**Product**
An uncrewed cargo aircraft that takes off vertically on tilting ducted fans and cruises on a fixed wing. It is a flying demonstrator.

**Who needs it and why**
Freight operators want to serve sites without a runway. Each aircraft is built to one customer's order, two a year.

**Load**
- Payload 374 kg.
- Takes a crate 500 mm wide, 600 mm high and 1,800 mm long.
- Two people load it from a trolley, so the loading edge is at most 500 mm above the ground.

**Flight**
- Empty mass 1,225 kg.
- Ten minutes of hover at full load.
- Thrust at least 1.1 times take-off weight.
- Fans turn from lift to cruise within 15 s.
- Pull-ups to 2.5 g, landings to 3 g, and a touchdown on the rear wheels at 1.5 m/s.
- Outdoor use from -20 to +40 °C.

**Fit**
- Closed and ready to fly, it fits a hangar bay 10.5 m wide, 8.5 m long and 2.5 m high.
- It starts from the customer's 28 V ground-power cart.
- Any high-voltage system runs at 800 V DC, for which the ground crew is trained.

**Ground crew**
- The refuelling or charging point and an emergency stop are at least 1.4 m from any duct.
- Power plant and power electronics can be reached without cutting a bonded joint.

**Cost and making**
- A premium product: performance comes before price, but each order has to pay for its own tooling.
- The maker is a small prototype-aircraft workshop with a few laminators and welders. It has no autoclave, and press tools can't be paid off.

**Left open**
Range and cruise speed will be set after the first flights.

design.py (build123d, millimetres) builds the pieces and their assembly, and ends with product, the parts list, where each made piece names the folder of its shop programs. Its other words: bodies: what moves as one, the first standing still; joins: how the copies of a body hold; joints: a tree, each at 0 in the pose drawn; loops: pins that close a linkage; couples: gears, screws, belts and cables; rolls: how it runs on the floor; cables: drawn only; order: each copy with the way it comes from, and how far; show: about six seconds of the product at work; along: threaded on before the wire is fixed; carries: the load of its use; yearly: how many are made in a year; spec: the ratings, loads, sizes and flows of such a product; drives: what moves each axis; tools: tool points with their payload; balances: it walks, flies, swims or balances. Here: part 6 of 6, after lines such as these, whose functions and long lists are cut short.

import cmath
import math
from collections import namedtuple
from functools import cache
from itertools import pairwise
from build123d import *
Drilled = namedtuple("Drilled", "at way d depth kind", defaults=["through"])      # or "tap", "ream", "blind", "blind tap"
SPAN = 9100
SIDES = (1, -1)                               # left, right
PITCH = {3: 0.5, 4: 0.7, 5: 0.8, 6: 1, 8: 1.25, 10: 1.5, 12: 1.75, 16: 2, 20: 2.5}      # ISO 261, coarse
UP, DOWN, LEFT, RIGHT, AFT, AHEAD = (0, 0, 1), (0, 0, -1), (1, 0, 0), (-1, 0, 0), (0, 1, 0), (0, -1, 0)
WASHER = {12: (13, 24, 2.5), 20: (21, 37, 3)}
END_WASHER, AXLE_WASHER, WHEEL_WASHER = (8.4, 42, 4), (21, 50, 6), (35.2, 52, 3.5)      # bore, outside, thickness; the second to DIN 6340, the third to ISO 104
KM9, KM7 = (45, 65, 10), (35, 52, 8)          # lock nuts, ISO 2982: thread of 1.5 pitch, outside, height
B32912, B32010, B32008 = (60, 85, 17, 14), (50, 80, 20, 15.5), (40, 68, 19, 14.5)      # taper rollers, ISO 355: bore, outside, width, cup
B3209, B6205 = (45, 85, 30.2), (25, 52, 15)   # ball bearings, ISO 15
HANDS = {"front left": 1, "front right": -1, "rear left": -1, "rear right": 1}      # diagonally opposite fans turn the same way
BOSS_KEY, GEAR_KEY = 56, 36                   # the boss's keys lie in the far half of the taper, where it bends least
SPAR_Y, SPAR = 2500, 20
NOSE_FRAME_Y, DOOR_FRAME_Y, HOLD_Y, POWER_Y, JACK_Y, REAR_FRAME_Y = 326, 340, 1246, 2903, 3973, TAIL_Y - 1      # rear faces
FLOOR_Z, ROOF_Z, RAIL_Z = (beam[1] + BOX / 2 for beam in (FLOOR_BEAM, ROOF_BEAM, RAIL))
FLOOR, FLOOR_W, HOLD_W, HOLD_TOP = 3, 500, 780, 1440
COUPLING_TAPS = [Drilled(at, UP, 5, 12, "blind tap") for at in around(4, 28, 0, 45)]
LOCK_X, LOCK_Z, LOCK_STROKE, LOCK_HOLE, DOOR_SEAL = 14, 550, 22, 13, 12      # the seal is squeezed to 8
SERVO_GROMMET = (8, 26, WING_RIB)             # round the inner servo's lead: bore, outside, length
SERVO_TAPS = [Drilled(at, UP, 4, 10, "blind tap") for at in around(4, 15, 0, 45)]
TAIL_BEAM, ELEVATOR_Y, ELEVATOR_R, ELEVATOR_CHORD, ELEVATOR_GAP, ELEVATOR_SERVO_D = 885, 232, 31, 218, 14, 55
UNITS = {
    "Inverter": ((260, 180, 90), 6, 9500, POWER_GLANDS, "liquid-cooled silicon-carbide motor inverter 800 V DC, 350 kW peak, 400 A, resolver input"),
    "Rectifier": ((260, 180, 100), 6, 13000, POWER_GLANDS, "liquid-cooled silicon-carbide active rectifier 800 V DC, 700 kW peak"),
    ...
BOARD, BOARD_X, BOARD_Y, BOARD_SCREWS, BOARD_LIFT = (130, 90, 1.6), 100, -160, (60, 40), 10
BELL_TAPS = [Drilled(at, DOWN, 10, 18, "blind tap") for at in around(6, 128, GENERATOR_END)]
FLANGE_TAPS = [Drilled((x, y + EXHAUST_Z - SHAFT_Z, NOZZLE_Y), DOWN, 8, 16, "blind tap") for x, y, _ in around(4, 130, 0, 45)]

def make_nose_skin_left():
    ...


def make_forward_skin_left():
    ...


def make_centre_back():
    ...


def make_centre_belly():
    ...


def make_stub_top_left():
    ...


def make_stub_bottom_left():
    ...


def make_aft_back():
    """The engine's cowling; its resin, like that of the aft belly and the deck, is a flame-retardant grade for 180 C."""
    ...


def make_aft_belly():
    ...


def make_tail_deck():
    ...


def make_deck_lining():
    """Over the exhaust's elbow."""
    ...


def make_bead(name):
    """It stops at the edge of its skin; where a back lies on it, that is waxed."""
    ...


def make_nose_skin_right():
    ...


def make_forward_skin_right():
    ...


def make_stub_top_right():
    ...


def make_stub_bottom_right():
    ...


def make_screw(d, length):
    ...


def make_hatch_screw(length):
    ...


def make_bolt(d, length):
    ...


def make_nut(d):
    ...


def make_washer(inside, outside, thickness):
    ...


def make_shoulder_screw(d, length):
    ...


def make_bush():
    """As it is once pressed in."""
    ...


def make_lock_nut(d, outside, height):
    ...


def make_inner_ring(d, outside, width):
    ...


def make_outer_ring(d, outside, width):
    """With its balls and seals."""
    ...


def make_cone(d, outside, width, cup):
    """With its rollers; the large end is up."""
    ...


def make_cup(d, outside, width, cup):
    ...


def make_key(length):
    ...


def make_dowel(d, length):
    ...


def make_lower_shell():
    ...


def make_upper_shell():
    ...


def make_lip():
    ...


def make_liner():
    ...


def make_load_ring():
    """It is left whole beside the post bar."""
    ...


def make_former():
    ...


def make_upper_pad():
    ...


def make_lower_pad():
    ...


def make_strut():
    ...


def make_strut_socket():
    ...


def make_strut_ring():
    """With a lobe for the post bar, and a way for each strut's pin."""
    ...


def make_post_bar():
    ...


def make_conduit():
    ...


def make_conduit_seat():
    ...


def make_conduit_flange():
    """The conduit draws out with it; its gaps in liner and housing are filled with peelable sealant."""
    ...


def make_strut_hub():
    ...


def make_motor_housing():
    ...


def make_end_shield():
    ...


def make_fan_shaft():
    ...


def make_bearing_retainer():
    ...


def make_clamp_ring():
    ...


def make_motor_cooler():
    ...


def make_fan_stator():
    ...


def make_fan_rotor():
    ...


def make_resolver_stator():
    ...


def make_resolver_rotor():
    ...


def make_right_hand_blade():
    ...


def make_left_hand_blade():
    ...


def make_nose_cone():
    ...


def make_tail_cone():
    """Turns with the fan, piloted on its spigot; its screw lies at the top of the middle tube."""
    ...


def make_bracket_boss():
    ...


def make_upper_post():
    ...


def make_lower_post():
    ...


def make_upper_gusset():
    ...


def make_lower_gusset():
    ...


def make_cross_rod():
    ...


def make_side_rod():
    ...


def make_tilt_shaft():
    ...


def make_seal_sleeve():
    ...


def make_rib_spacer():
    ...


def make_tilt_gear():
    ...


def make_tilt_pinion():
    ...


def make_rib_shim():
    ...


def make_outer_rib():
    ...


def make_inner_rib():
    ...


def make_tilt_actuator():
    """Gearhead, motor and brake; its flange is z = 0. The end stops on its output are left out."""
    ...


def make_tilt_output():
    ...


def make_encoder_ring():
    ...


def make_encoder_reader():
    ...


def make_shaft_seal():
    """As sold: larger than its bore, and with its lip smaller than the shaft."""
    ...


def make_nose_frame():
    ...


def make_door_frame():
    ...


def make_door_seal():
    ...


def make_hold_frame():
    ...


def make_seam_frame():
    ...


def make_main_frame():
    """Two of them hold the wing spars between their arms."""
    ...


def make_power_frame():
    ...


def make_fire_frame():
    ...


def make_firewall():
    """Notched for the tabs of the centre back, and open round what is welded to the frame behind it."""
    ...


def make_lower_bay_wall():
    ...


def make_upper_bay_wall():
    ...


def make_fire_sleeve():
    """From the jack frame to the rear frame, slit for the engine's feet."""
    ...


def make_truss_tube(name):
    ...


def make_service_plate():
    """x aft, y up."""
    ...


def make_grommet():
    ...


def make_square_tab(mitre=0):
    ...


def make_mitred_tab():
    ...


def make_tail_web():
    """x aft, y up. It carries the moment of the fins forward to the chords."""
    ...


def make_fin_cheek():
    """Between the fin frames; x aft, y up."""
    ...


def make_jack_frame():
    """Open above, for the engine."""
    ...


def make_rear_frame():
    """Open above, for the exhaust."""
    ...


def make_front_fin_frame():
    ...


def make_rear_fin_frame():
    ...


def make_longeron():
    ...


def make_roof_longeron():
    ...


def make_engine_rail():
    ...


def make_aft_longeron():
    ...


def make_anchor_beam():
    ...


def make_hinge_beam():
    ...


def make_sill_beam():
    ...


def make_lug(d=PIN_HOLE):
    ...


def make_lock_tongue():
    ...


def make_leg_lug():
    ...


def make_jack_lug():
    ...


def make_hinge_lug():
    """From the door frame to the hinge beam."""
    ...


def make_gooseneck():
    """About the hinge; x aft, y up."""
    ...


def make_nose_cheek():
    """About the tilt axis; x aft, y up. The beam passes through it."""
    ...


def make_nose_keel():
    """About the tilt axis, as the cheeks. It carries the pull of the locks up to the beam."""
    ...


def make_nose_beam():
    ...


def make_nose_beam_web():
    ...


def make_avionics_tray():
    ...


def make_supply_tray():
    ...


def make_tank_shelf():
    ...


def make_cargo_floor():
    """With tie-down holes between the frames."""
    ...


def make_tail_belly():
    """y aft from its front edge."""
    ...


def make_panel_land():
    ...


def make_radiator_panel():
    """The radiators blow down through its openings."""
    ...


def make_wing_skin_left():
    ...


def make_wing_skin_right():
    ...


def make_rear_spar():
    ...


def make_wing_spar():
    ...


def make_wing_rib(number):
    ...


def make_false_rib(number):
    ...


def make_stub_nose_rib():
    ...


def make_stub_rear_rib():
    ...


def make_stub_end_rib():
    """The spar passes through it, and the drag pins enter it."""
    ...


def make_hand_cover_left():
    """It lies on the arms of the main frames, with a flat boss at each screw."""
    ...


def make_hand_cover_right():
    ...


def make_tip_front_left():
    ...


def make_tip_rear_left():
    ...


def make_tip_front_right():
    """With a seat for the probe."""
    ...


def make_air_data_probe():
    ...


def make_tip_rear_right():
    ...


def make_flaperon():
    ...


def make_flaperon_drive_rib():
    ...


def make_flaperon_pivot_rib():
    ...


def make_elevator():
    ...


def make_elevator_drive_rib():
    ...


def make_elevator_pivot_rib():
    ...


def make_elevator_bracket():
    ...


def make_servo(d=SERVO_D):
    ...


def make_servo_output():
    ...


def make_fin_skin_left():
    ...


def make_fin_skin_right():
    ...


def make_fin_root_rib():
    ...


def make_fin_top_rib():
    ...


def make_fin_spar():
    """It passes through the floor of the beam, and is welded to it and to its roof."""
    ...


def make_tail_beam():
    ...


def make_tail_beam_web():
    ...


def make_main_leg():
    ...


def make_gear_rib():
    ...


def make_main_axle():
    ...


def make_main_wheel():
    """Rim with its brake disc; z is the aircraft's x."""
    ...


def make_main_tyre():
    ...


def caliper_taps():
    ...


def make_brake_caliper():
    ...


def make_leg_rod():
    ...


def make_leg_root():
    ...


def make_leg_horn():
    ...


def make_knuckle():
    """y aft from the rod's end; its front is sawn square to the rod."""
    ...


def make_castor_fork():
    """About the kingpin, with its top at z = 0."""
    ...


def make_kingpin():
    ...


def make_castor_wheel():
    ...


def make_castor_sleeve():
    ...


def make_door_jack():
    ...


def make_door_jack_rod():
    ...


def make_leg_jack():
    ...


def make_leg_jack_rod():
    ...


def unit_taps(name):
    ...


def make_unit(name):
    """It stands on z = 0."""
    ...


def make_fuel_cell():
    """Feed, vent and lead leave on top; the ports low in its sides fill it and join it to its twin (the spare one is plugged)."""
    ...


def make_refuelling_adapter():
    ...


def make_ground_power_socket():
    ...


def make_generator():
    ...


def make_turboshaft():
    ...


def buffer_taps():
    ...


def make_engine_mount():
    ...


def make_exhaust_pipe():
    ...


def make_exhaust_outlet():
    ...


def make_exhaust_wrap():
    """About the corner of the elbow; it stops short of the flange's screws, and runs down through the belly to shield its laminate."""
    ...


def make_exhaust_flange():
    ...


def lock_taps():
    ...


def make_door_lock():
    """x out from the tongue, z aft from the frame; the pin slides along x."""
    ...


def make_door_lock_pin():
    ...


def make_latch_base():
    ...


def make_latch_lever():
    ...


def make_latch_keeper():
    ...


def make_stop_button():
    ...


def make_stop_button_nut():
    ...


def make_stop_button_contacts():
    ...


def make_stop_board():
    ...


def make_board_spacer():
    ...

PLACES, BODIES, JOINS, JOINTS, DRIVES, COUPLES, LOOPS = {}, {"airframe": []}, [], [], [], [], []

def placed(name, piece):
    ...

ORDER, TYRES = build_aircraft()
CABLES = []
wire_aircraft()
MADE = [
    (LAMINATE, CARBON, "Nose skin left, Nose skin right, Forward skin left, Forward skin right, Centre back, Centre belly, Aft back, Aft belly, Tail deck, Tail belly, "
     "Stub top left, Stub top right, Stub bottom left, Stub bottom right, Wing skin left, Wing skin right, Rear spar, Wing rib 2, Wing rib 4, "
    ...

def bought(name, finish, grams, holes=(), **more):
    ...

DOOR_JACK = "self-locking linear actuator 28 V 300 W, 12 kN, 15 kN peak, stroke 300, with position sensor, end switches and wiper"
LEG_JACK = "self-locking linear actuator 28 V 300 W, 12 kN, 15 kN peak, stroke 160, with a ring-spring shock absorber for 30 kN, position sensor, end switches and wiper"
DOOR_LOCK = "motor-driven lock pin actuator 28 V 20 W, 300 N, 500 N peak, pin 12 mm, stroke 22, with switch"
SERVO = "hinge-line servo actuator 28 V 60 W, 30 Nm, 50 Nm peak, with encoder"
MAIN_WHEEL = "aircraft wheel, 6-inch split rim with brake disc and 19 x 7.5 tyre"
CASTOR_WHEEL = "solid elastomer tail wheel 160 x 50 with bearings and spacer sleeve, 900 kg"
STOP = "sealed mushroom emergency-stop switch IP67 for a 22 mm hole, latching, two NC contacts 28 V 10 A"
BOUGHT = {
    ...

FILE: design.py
    **{name: bought(rating, "grey paint", grams, unit_taps(name)) for name, (_, _, grams, _, rating) in UNITS.items()},
    "Turboshaft": bought("helicopter turboshaft engine 1450 kW with reduction gearbox, oil cooler, inlet particle separator, heat blanket, starter and digital control", "stainless steel", 185000, FLANGE_TAPS),
    "Generator": bought("liquid-cooled permanent-magnet generator, two windings of 800 V, 1400 kW peak", "dark grey paint", 112000, BELL_TAPS),
    "Exhaust wrap": bought("silica-fibre exhaust wrap 1000 C, wound 10 thick and laced with stainless wire", "grey fabric", 1600, material="felt"),
    "Fire sleeve": bought("laced fire blanket of silica fibre in stainless foil, 6 thick, 1100 C", "grey fabric", 2500, material="felt"),
    "Deck lining": bought("self-adhesive fire blanket of silica fibre in stainless foil, 6 thick, 1100 C", "grey fabric", 130, material="felt"),
    "Fuel cell": bought("crashworthy fuel cell 80 l with boost pump, gauge, vent, high-level shut-off and 28 V shut-off valve", "black rubber", 6500),
    "Refuelling adapter": bought("dry-break pressure refuelling adapter, 19 mm, with cap", "aluminium", 420, COUPLING_TAPS),
    "Ground power socket": bought("keyed ground-power socket 28 V, 1000 A for cranking, with cap", "black plastic", 380, COUPLING_TAPS),
    "Hatch screw M5x12": bought("flanged button head screw ISO 7380-2 M5x12", "blackened steel", 3, threads=[{"male": True, "d": 5, "pitch": PITCH[5], "from": [0, 0, 0], "to": [0, 0, -12]}]),
    "Engine mount": bought("rubber buffer mount 50 x 40 M10, two tapped holes", "black rubber", 170, buffer_taps()),
    "Door jack": bought(DOOR_JACK, "dark grey paint", 4300), "Door jack rod": bought(DOOR_JACK, "stainless steel", 1100),
    "Leg jack": bought(LEG_JACK, "dark grey paint", 4900), "Leg jack rod": bought(LEG_JACK, "stainless steel", 1100),
    "Door lock": bought(DOOR_LOCK, "dark grey paint", 520, lock_taps()), "Door lock pin": bought(DOOR_LOCK, "stainless steel", 55),
    "Servo": bought(SERVO, "black anodised aluminium", 680, SERVO_TAPS), "Servo output": bought(SERVO, "steel", 70),
    **{f"Latch {part}": bought("rotary draw latch 100 x 38 with a ring and its keeper, sprung over centre, 1000 N, polished", "stainless steel", grams)
       for part, grams in (("base", 40), ("lever", 75), ("keeper", 24))},
    "Main wheel": bought(MAIN_WHEEL, "aluminium", 3600), "Main tyre": bought(MAIN_WHEEL, "black rubber", 5200, material="rubber"),
    "Wheel bearing cone": bought("taper roller bearing 32008, 40 x 68 x 19", "steel", 185), "Wheel bearing cup": bought("taper roller bearing 32008, 40 x 68 x 19", "steel", 85),
    "Brake caliper": bought("hydraulic disc brake caliper for a 6-inch wheel", "aluminium", 750, caliper_taps()),
    "Castor wheel": bought(CASTOR_WHEEL, "black rubber", 1300), "Castor sleeve": bought(CASTOR_WHEEL, "steel", 90),
    "Stop button": bought(STOP, "red plastic", 28, threads=[{"male": True, "d": 22, "pitch": 1.5, "from": [0, 0, -17], "to": [0, 0, -0.5]}]),
    "Stop button nut": bought(STOP, "grey plastic", 4, threads=[{"male": False, "d": 22, "pitch": 1.5, "from": [0, 0, 0], "to": [0, 0, 6]}]),
    "Stop button contacts": bought(STOP, "grey plastic", 28),
    "Board spacer": bought("hexagon spacer M3 x 10, tapped through", "brass", 2, [Drilled((0, 0, 0), UP, 3, BOARD_LIFT)]),
}
STANDARDS = {"Screw": "ISO4762 ", "Bolt": "ISO4017 ", "Nut": "ISO7040 ", "Washer": "ISO7089 M", "Dowel": "ISO2338 "}
PIECES = {name: {"folder": name.lower().replace(" ", "_").replace("-", "_"), "material": material, "finish": finish} for material, finish, names in MADE for name in names.split(", ")}
PIECES |= {name: BOUGHT.get(name) or {"bought": STANDARDS[name.split()[0]] + name.split()[1]} for name in PLACES if name not in PIECES}

if __name__ == "__main__":
    assembly = Compound(children=[
        *placed("Wing skin left", make_wing_skin_left()),  # Wing skin left
        *placed("Longeron", make_longeron()),  # Longeron
        *placed("Roof longeron", make_roof_longeron()),  # Roof longeron
        *placed("Main frame", make_main_frame()),  # Main frame
        *placed("Main chord", make_truss_tube("Main chord")),  # Main chord
        *placed("Upper chord 3", make_truss_tube("Upper chord 3")),  # Upper chord 3
        *placed("Lower chord 3", make_truss_tube("Lower chord 3")),  # Lower chord 3
        *placed("Brace 3", make_truss_tube("Brace 3")),  # Brace 3
        *placed("Seam frame", make_seam_frame()),  # Seam frame
        *placed("Upper chord 2", make_truss_tube("Upper chord 2")),  # Upper chord 2
        *placed("Lower chord 2", make_truss_tube("Lower chord 2")),  # Lower chord 2
        *placed("Brace 2", make_truss_tube("Brace 2")),  # Brace 2
        *placed("Hold frame", make_hold_frame()),  # Hold frame
        *placed("Upper chord 1", make_truss_tube("Upper chord 1")),  # Upper chord 1
        *placed("Lower chord 1", make_truss_tube("Lower chord 1")),  # Lower chord 1
        *placed("Upper door brace", make_truss_tube("Upper door brace")),  # Upper door brace
        *placed("Lower door brace", make_truss_tube("Lower door brace")),  # Lower door brace
        *placed("Door frame", make_door_frame()),  # Door frame
        *placed("Brace 4", make_truss_tube("Brace 4")),  # Brace 4
        *placed("Power frame", make_power_frame()),  # Power frame
        *placed("Gear rib", make_gear_rib()),  # Gear rib
        *placed("Stub nose rib", make_stub_nose_rib()),  # Stub nose rib
        *placed("Stub rear rib", make_stub_rear_rib()),  # Stub rear rib
        *placed("Stub end rib", make_stub_end_rib()),  # Stub end rib
        *placed("Upper chord 5", make_truss_tube("Upper chord 5")),  # Upper chord 5
        *placed("Lower chord 5", make_truss_tube("Lower chord 5")),  # Lower chord 5
        *placed("Brace 5", make_truss_tube("Brace 5")),  # Brace 5
        *placed("Drag strut", make_truss_tube("Drag strut")),  # Drag strut
        *placed("Service plate", make_service_plate()),  # Service plate
        *placed("Firewall", make_firewall()),  # Firewall
        *placed("Fire frame", make_fire_frame()),  # Fire frame
        *placed("Engine rail", make_engine_rail()),  # Engine rail
        *placed("Aft longeron", make_aft_longeron()),  # Aft longeron
        *placed("Upper chord 6", make_truss_tube("Upper chord 6")),  # Upper chord 6
        *placed("Lower chord 6", make_truss_tube("Lower chord 6")),  # Lower chord 6
        *placed("Brace 6", make_truss_tube("Brace 6")),  # Brace 6
        *placed("Jack frame", make_jack_frame()),  # Jack frame
        *placed("Upper chord 7", make_truss_tube("Upper chord 7")),  # Upper chord 7
        *placed("Lower chord 7", make_truss_tube("Lower chord 7")),  # Lower chord 7
        *placed("Brace 7", make_truss_tube("Brace 7")),  # Brace 7
        *placed("Rear frame", make_rear_frame()),  # Rear frame
        *placed("Tail web", make_tail_web()),  # Tail web
        *placed("Wing skin right", make_wing_skin_right()),  # Wing skin right
        *placed("Front fin frame", make_front_fin_frame()),  # Front fin frame
        *placed("Fin cheek", make_fin_cheek()),  # Fin cheek
        *placed("Rear fin frame", make_rear_fin_frame()),  # Rear fin frame
        *placed("Sill beam", make_sill_beam()),  # Sill beam
        *placed("Anchor beam", make_anchor_beam()),  # Anchor beam
        *placed("Hinge beam", make_hinge_beam()),  # Hinge beam
        *placed("Lug", make_lug()),  # Lug
        *placed("Leg lug", make_leg_lug()),  # Leg lug
        *placed("Jack lug", make_jack_lug()),  # Jack lug
        *placed("Hinge lug", make_hinge_lug()),  # Hinge lug
        *placed("Square tab", make_square_tab()),  # Square tab
        *placed("Mitred tab", make_mitred_tab()),  # Mitred tab
        *placed("Grommet", make_grommet()),  # Grommet
        *placed("Exhaust flange", make_exhaust_flange()),  # Exhaust flange
        *placed("Exhaust pipe", make_exhaust_pipe()),  # Exhaust pipe
        *placed("Exhaust outlet", make_exhaust_outlet()),  # Exhaust outlet
        *placed("Lower bay wall", make_lower_bay_wall()),  # Lower bay wall
        *placed("Upper bay wall", make_upper_bay_wall()),  # Upper bay wall
        *placed("Tank shelf", make_tank_shelf()),  # Tank shelf
        *placed("Cargo floor", make_cargo_floor()),  # Cargo floor
        *placed("Avionics tray", make_avionics_tray()),  # Avionics tray
        *placed("Stop board", make_stop_board()),  # Stop board
        *placed("Supply tray", make_supply_tray()),  # Supply tray
        *placed("Door seal", make_door_seal()),  # Door seal
        *placed("Nose beam", make_nose_beam()),  # Nose beam
        *placed("Nose beam web", make_nose_beam_web()),  # Nose beam web
        *placed("Nose keel", make_nose_keel()),  # Nose keel
        *placed("Nose cheek", make_nose_cheek()),  # Nose cheek
        *placed("Nose frame", make_nose_frame()),  # Nose frame
        *placed("Gooseneck", make_gooseneck()),  # Gooseneck
        *placed("Lock tongue", make_lock_tongue()),  # Lock tongue
        *placed("Inner rib", make_inner_rib()),  # Inner rib
        *placed("Rib spacer", make_rib_spacer()),  # Rib spacer
        *placed("Outer rib", make_outer_rib()),  # Outer rib
        *placed("Tilt shaft", make_tilt_shaft()),  # Tilt shaft
        *placed("Seal sleeve", make_seal_sleeve()),  # Seal sleeve
        *placed("Tilt gear", make_tilt_gear()),  # Tilt gear
        *placed("Tilt pinion", make_tilt_pinion()),  # Tilt pinion
        *placed("Wing spar", make_wing_spar()),  # Wing spar
        *placed("Wing rib 1", make_wing_rib(1)),  # Wing rib 1
        *placed("False rib 1", make_false_rib(1)),  # False rib 1
        *placed("Wing rib 2", make_wing_rib(2)),  # Wing rib 2
        *placed("Rear spar", make_rear_spar()),  # Rear spar
        *placed("Flaperon", make_flaperon()),  # Flaperon
        *placed("Flaperon drive rib", make_flaperon_drive_rib()),  # Flaperon drive rib
        *placed("Flaperon pivot rib", make_flaperon_pivot_rib()),  # Flaperon pivot rib
        *placed("False rib 2", make_false_rib(2)),  # False rib 2
        *placed("Wing rib 3", make_wing_rib(3)),  # Wing rib 3
        *placed("False rib 3", make_false_rib(3)),  # False rib 3
        *placed("Wing rib 4", make_wing_rib(4)),  # Wing rib 4
        *placed("False rib 4", make_false_rib(4)),  # False rib 4
        *placed("Wing rib 5", make_wing_rib(5)),  # Wing rib 5
        *placed("Tip front left", make_tip_front_left()),  # Tip front left
        *placed("Tip rear left", make_tip_rear_left()),  # Tip rear left
        *placed("Tip front right", make_tip_front_right()),  # Tip front right
        *placed("Tip rear right", make_tip_rear_right()),  # Tip rear right
        *placed("Nose skin left", make_nose_skin_left()),  # Nose skin left
        *placed("Nose skin right", make_nose_skin_right()),  # Nose skin right
        *placed("Centre belly", make_centre_belly()),  # Centre belly
        *placed("Main leg", make_main_leg()),  # Main leg
        *placed("Main axle", make_main_axle()),  # Main axle
        *placed("Leg rod", make_leg_rod()),  # Leg rod
        *placed("Leg root", make_leg_root()),  # Leg root
        *placed("Leg horn", make_leg_horn()),  # Leg horn
        *placed("Knuckle", make_knuckle()),  # Knuckle
        *placed("Castor fork", make_castor_fork()),  # Castor fork
        *placed("Kingpin", make_kingpin()),  # Kingpin
        *placed("Aft belly", make_aft_belly()),  # Aft belly
        *placed("Forward skin left", make_forward_skin_left()),  # Forward skin left
        *placed("Centre back", make_centre_back()),  # Centre back
        *placed("Stub bottom left", make_stub_bottom_left()),  # Stub bottom left
        *placed("Stub top left", make_stub_top_left()),  # Stub top left
        *placed("Hand cover left", make_hand_cover_left()),  # Hand cover left
        *placed("Aft back", make_aft_back()),  # Aft back
        *placed("Forward skin right", make_forward_skin_right()),  # Forward skin right
        *placed("Stub bottom right", make_stub_bottom_right()),  # Stub bottom right
        *placed("Stub top right", make_stub_top_right()),  # Stub top right
        *placed("Hand cover right", make_hand_cover_right()),  # Hand cover right
        *placed("Tail belly", make_tail_belly()),  # Tail belly
        *placed("Panel land", make_panel_land()),  # Panel land
        *placed("Tail deck", make_tail_deck()),  # Tail deck
        *placed("Radiator panel", make_radiator_panel()),  # Radiator panel
        *placed("Tail beam", make_tail_beam()),  # Tail beam
        *placed("Tail beam web", make_tail_beam_web()),  # Tail beam web
        *placed("Elevator bracket", make_elevator_bracket()),  # Elevator bracket
        *placed("Fin spar", make_fin_spar()),  # Fin spar
        *placed("Fin top rib", make_fin_top_rib()),  # Fin top rib
        *placed("Fin root rib", make_fin_root_rib()),  # Fin root rib
        *placed("Fin skin left", make_fin_skin_left()),  # Fin skin left
        *placed("Fin skin right", make_fin_skin_right()),  # Fin skin right
        *placed("Elevator", make_elevator()),  # Elevator
        *placed("Elevator drive rib", make_elevator_drive_rib()),  # Elevator drive rib
        *placed("Elevator pivot rib", make_elevator_pivot_rib()),  # Elevator pivot rib
        *placed("Bracket boss", make_bracket_boss()),  # Bracket boss
        *placed("Upper gusset", make_upper_gusset()),  # Upper gusset
        *placed("Upper post", make_upper_post()),  # Upper post
        *placed("Lower gusset", make_lower_gusset()),  # Lower gusset
        *placed("Lower post", make_lower_post()),  # Lower post
        *placed("Cross rod", make_cross_rod()),  # Cross rod
        *placed("Side rod", make_side_rod()),  # Side rod
        *placed("End shield", make_end_shield()),  # End shield
        *placed("Bearing retainer", make_bearing_retainer()),  # Bearing retainer
        *placed("Fan shaft", make_fan_shaft()),  # Fan shaft
        *placed("Motor housing", make_motor_housing()),  # Motor housing
        *placed("Strut hub", make_strut_hub()),  # Strut hub
        *placed("Liner", make_liner()),  # Liner
        *placed("Former", make_former()),  # Former
        *placed("Strut ring", make_strut_ring()),  # Strut ring
        *placed("Strut socket", make_strut_socket()),  # Strut socket
        *placed("Strut", make_strut()),  # Strut
        *placed("Post bar", make_post_bar()),  # Post bar
        *placed("Load ring", make_load_ring()),  # Load ring
        *placed("Lip", make_lip()),  # Lip
        *placed("Upper shell", make_upper_shell()),  # Upper shell
        *placed("Lower shell", make_lower_shell()),  # Lower shell
        *placed("Conduit", make_conduit()),  # Conduit
        *placed("Conduit seat", make_conduit_seat()),  # Conduit seat
        *placed("Conduit flange", make_conduit_flange()),  # Conduit flange
        *placed("Upper pad", make_upper_pad()),  # Upper pad
        *placed("Lower pad", make_lower_pad()),  # Lower pad
        *placed("Clamp ring", make_clamp_ring()),  # Clamp ring
        *placed("Right-hand blade", make_right_hand_blade()),  # Right-hand blade
        *placed("Tail cone", make_tail_cone()),  # Tail cone
        *placed("Nose cone", make_nose_cone()),  # Nose cone
        *placed("Left-hand blade", make_left_hand_blade()),  # Left-hand blade
        *placed("Brake unit", make_unit("Brake unit")),  # Brake unit
        *placed("Inverter", make_unit("Inverter")),  # Inverter
        *placed("Rectifier", make_unit("Rectifier")),  # Rectifier
        *placed("Contactor box", make_unit("Contactor box")),  # Contactor box
        *placed("Zone node", make_unit("Zone node")),  # Zone node
        *placed("Coolant pump", make_unit("Coolant pump")),  # Coolant pump
        *placed("Radar altimeter", make_unit("Radar altimeter")),  # Radar altimeter
        *placed("Extinguisher", make_unit("Extinguisher")),  # Extinguisher
        *placed("Engine mount", make_engine_mount()),  # Engine mount
        *placed("Generator", make_generator()),  # Generator
        *placed("Turboshaft", make_turboshaft()),  # Turboshaft
        *placed("Exhaust wrap", make_exhaust_wrap()),  # Exhaust wrap
        *placed("Fire sleeve", make_fire_sleeve()),  # Fire sleeve
        *placed("Fuel cell", make_fuel_cell()),  # Fuel cell
        *placed("Refuelling adapter", make_refuelling_adapter()),  # Refuelling adapter
        *placed("Ground power socket", make_ground_power_socket()),  # Ground power socket
        *placed("Flight computer", make_unit("Flight computer")),  # Flight computer
        *placed("Navigation unit", make_unit("Navigation unit")),  # Navigation unit
        *placed("Radio", make_unit("Radio")),  # Radio
        *placed("Board spacer", make_board_spacer()),  # Board spacer
        *placed("Power unit", make_unit("Power unit")),  # Power unit
        *placed("Battery", make_unit("Battery")),  # Battery
        *placed("Converter", make_unit("Converter")),  # Converter
        *placed("Bush", make_bush()),  # Bush
        *placed("Tilt actuator", make_tilt_actuator()),  # Tilt actuator
        *placed("Tilt output", make_tilt_output()),  # Tilt output
        *placed("Outer tilt bearing cup", make_cup(*B32912)),  # Outer tilt bearing cup
        *placed("Outer tilt bearing cone", make_cone(*B32912)),  # Outer tilt bearing cone
        *placed("Tilt bearing cup", make_cup(*B32010)),  # Tilt bearing cup
        *placed("Tilt bearing cone", make_cone(*B32010)),  # Tilt bearing cone
        *placed("Shaft seal", make_shaft_seal()),  # Shaft seal
        *placed("Encoder ring", make_encoder_ring()),  # Encoder ring
        *placed("Encoder reader", make_encoder_reader()),  # Encoder reader
        *placed("Key 36", make_key(36)),  # Key 36
        *placed("Lock nut KM9", make_lock_nut(*KM9)),  # Lock nut KM9
        *placed("End washer", make_washer(*END_WASHER)),  # End washer
        *placed("Rib shim", make_rib_shim()),  # Rib shim
        *placed("Nose bead", make_bead("Nose")),  # Nose bead
        *placed("Door bead", make_bead("Door")),  # Door bead
        *placed("Hold bead", make_bead("Hold")),  # Hold bead
        *placed("Seam bead", make_bead("Seam")),  # Seam bead
        *placed("Main bead", make_bead("Main")),  # Main bead
        *placed("Power bead", make_bead("Power")),  # Power bead
        *placed("Fire bead", make_bead("Fire")),  # Fire bead
        *placed("Jack bead", make_bead("Jack")),  # Jack bead
        *placed("Rear bead", make_bead("Rear")),  # Rear bead
        *placed("Front fin bead", make_bead("Front fin")),  # Front fin bead
        *placed("Rear fin bead", make_bead("Rear fin")),  # Rear fin bead
        *placed("Servo grommet", make_washer(*SERVO_GROMMET)),  # Servo grommet
        *placed("Door jack", make_door_jack()),  # Door jack
        *placed("Door jack rod", make_door_jack_rod()),  # Door jack rod
        *placed("Door lock", make_door_lock()),  # Door lock
        *placed("Door lock pin", make_door_lock_pin()),  # Door lock pin
        *placed("Latch keeper", make_latch_keeper()),  # Latch keeper
        *placed("Servo", make_servo()),  # Servo
        *placed("Servo output", make_servo_output()),  # Servo output
        *placed("Air data probe", make_air_data_probe()),  # Air data probe
        *placed("Axle washer", make_washer(*AXLE_WASHER)),  # Axle washer

        *placed("Main wheel", make_main_wheel()),  # Main wheel
        *placed("Main tyre", make_main_tyre()),  # Main tyre
        *placed("Wheel bearing cup", make_cup(*B32008)),  # Wheel bearing cup
        *placed("Wheel bearing cone", make_cone(*B32008)),  # Wheel bearing cone
        *placed("Wheel washer", make_washer(*WHEEL_WASHER)),  # Wheel washer
        *placed("Lock nut KM7", make_lock_nut(*KM7)),  # Lock nut KM7
        *placed("Brake caliper", make_brake_caliper()),  # Brake caliper
        *placed("Castor wheel", make_castor_wheel()),  # Castor wheel
        *placed("Castor sleeve", make_castor_sleeve()),  # Castor sleeve
        *placed("Leg jack", make_leg_jack()),  # Leg jack
        *placed("Leg jack rod", make_leg_jack_rod()),  # Leg jack rod
        *placed("Stop button", make_stop_button()),  # Stop button
        *placed("Stop button nut", make_stop_button_nut()),  # Stop button nut
        *placed("Stop button contacts", make_stop_button_contacts()),  # Stop button contacts
        *placed("Latch base", make_latch_base()),  # Latch base
        *placed("Latch lever", make_latch_lever()),  # Latch lever
        *placed("Deck lining", make_deck_lining()),  # Deck lining
        *placed("Radiator", make_unit("Radiator")),  # Radiator
        *placed("Hatch screw M5x12", make_hatch_screw(12)),  # Hatch screw M5x12
        *placed("Elevator servo", make_servo(ELEVATOR_SERVO_D)),  # Elevator servo
        *placed("Elevator servo output", make_servo_output()),  # Elevator servo output
        *placed("Key 56", make_key(BOSS_KEY)),  # Key 56
        *placed("Thrust bearing outer ring", make_outer_ring(*B3209)),  # Thrust bearing outer ring
        *placed("Thrust bearing inner ring", make_inner_ring(*B3209)),  # Thrust bearing inner ring
        *placed("Resolver rotor", make_resolver_rotor()),  # Resolver rotor
        *placed("Resolver stator", make_resolver_stator()),  # Resolver stator
        *placed("Fan rotor", make_fan_rotor()),  # Fan rotor
        *placed("Top bearing outer ring", make_outer_ring(*B6205)),  # Top bearing outer ring
        *placed("Top bearing inner ring", make_inner_ring(*B6205)),  # Top bearing inner ring
        *placed("Fan stator", make_fan_stator()),  # Fan stator
        *placed("Motor cooler", make_motor_cooler()),  # Motor cooler
        *placed("Bolt M10x70", make_bolt(10, 70)),  # Bolt M10x70
        *placed("Bolt M10x120", make_bolt(10, 120)),  # Bolt M10x120
        *placed("Dowel 5x40", make_dowel(5, 40)),  # Dowel 5x40
        *placed("Dowel 10x30", make_dowel(10, 30)),  # Dowel 10x30
        *placed("Nut M8", make_nut(8)),  # Nut M8
        *placed("Nut M10", make_nut(10)),  # Nut M10
        *placed("Nut M12", make_nut(12)),  # Nut M12
        *placed("Nut M16", make_nut(16)),  # Nut M16
        *placed("Nut M20", make_nut(20)),  # Nut M20
        *placed("Screw M3x6", make_screw(3, 6)),  # Screw M3x6
        *placed("Screw M4x10", make_screw(4, 10)),  # Screw M4x10
        *placed("Screw M4x14", make_screw(4, 14)),  # Screw M4x14
        *placed("Screw M4x16", make_screw(4, 16)),  # Screw M4x16
        *placed("Screw M5x6", make_screw(5, 6)),  # Screw M5x6
        *placed("Screw M5x8", make_screw(5, 8)),  # Screw M5x8
        *placed("Screw M5x12", make_screw(5, 12)),  # Screw M5x12
        *placed("Screw M5x14", make_screw(5, 14)),  # Screw M5x14
        *placed("Screw M5x16", make_screw(5, 16)),  # Screw M5x16
        *placed("Screw M5x30", make_screw(5, 30)),  # Screw M5x30
        *placed("Screw M6x16", make_screw(6, 16)),  # Screw M6x16
        *placed("Screw M6x20", make_screw(6, 20)),  # Screw M6x20
        *placed("Screw M8x16", make_screw(8, 16)),  # Screw M8x16
        *placed("Screw M8x25", make_screw(8, 25)),  # Screw M8x25
        *placed("Screw M8x35", make_screw(8, 35)),  # Screw M8x35
        *placed("Screw M8x50", make_screw(8, 50)),  # Screw M8x50
        *placed("Screw M8x65", make_screw(8, 65)),  # Screw M8x65
        *placed("Screw M10x12", make_screw(10, 12)),  # Screw M10x12
        *placed("Screw M10x20", make_screw(10, 20)),  # Screw M10x20
        *placed("Screw M10x25", make_screw(10, 25)),  # Screw M10x25
        *placed("Screw M12x50", make_screw(12, 50)),  # Screw M12x50
        *placed("Screw M12x55", make_screw(12, 55)),  # Screw M12x55
        *placed("Screw M12x85", make_screw(12, 85)),  # Screw M12x85
        *placed("Screw M20x70", make_screw(20, 70)),  # Screw M20x70
        *placed("Shoulder screw 12x30", make_shoulder_screw(12, 30)),  # Shoulder screw 12x30
        *placed("Shoulder screw 12x45", make_shoulder_screw(12, 45)),  # Shoulder screw 12x45
        *placed("Shoulder screw 12x55", make_shoulder_screw(12, 55)),  # Shoulder screw 12x55
        *placed("Shoulder screw 16x70", make_shoulder_screw(16, 70)),  # Shoulder screw 16x70
        *placed("Shoulder screw 20x40", make_shoulder_screw(20, 40)),  # Shoulder screw 20x40
        *placed("Washer 12", make_washer(*WASHER[12])),  # Washer 12
        *placed("Washer 20", make_washer(*WASHER[20])),  # Washer 20
    ])

# Rails: 800 V DC from two generator windings through two active rectifiers, 875 A peak each (120 mm2), to the contactor box. It feeds four inverters (400 A peak each,
#   50 mm2; each reads its motor's resolver) and the converter. 28 V from the converter (215 A) and the battery to the power unit.
# The starter (1000 A for a moment, 400 A for 30 s) and the ground-power socket hang on the battery's own contactors, each by two cores of 70 mm2.
# Every other black cable holds supply, return and CAN in one sheath. The power unit feeds: two flight computers (and through them navigation unit and radio), two stop boards,
#   two door jacks (12 A), two door locks (1 A), and four zone nodes (nose and sides 40 A, tail 2 x 45 A).
# Nose node: front inverters' logic, front tilt actuators with their brakes (13 A peak), front tilt encoders.
# Left and right nodes: rear inverter's and rectifier's logic, coolant pump (14 A), fuel pump and valve, one channel of the engine control, leg jack (12 A),
#   two flaperon servos (4 A); the left one also the brake unit, the right one the air-data probe, radar altimeter, extinguisher and the contactor box's CAN.
# Tail node: rear tilt actuators with their brakes, rear tilt encoders, elevator servo, radiator fans (32 A a radiator).
# Heat: in a loaded hover generator, rectifiers and inverters put 60 kW into the coolant (90 l/min), and the radiators shed 68; each fan motor has its own cooler in the fan's air.
# Air: to the engine through the aft belly, into a bay that is walled off from its hot section; to the radiators through the deck. Exhaust, hot air and fuel vents leave downward.
# Stop: either of two boards holds the contactors and the power unit's enable line. The button opens both loops, which cuts all drives and the fuel valves until a reset.
#   While the aircraft is off the ground, each flight computer bridges its loop, so that no single wire, fuse or relay can stop the fans.
TILTS = [f"{corner} tilt" for corner in HANDS]
CATCHES = {f"{side} {name}": value for side in ("left", "right") for name, value in (("lock", LOCK_STROKE), ("latch", 60))}
FLAPS = {f"{side} {place} flaperon": s for s, side in zip(SIDES, ("left", "right")) for place in ("inner", "outer")}


def spun(turns):
    return {f"{corner} fan": 360 * turns * hand for corner, hand in HANDS.items()}


product = {
    "name": "Sabrewing RG-1 half-scale prototype, a cargo UAV with four tilting ducted fans",
    "yearly": 2,
    "pieces": PIECES,
    "bodies": BODIES,
    # "glue" is toughened epoxy with a fillet on carbon and primed metal, polyurethane in the beads, and retaining compound on stators, seal sleeves, dowels and the servos' squares;
    # screws in tapped holes have thread-locker, and the tilt gears run in grease
    "joins": JOINS,
    # Controllers keep the ranges of tilts and surfaces, and end switches those of the jacks. The tilts' actuators also have end stops, set 2 degrees beyond the range.
    # The flight computers also hold the door shut while a fan turns
    "joints": JOINTS,
    "loops": LOOPS,
    "couples": COUPLES,
    "drives": DRIVES,
    # Cables lie in P-clips, with edge trim in the frames' windows and fire sealant in the firewall, and their braids earth the motors
    "cables": CABLES,
    "order": ORDER,
    "balances": True,      # it flies; without power it stands on its wheels
    "rolls": {"along": list(AHEAD), "wheels": [[wheel, *tyre] for wheel, tyre in TYRES.items()]},
    # With its cables, this payload and 128 kg of fuel it weighs 18.5 kN, which the fans carry at 480 Nm and 240 kW each; their peak, 22.6 kN in all, is 1.22 times that.
    # Its centre then lies at y 2640, about on the neutral point of wing, ducts and tail, so in cruise the flight computers hold the pitch with elevator and fans.
    "tools": [{"on": "Cargo floor-1", "at": [0, (DOOR_FRAME_Y + SPAR_Y) / 2, FLOOR_Z + FLOOR], "payload_kg": 374}],
    "carries": [{"on": ["Cargo floor-1"], "newtons": 3670}],
    "spec": {"grams": 1225000, "size": [SPAN, None, None], "volts": 800},
    "show": [
        {"move": CATCHES, "seconds": 0.4},
        {"move": {"nose door": 70, "left kneel": 20, "right kneel": 20}, "seconds": 1.2},
        {"move": {"nose door": 0, "left kneel": 0, "right kneel": 0}, "seconds": 1.2},
        {"move": dict.fromkeys(CATCHES, 0), "seconds": 0.4},
        {"move": spun(2), "seconds": 0.8, "steady": True},
        {"move": spun(6) | dict.fromkeys(TILTS, 90), "seconds": 1.6, "steady": True},
        {"move": spun(8) | {flap: 20 * s for flap, s in FLAPS.items()} | {"elevator": 20, "roll": 1500}, "seconds": 0.8, "steady": True},
    ],
}
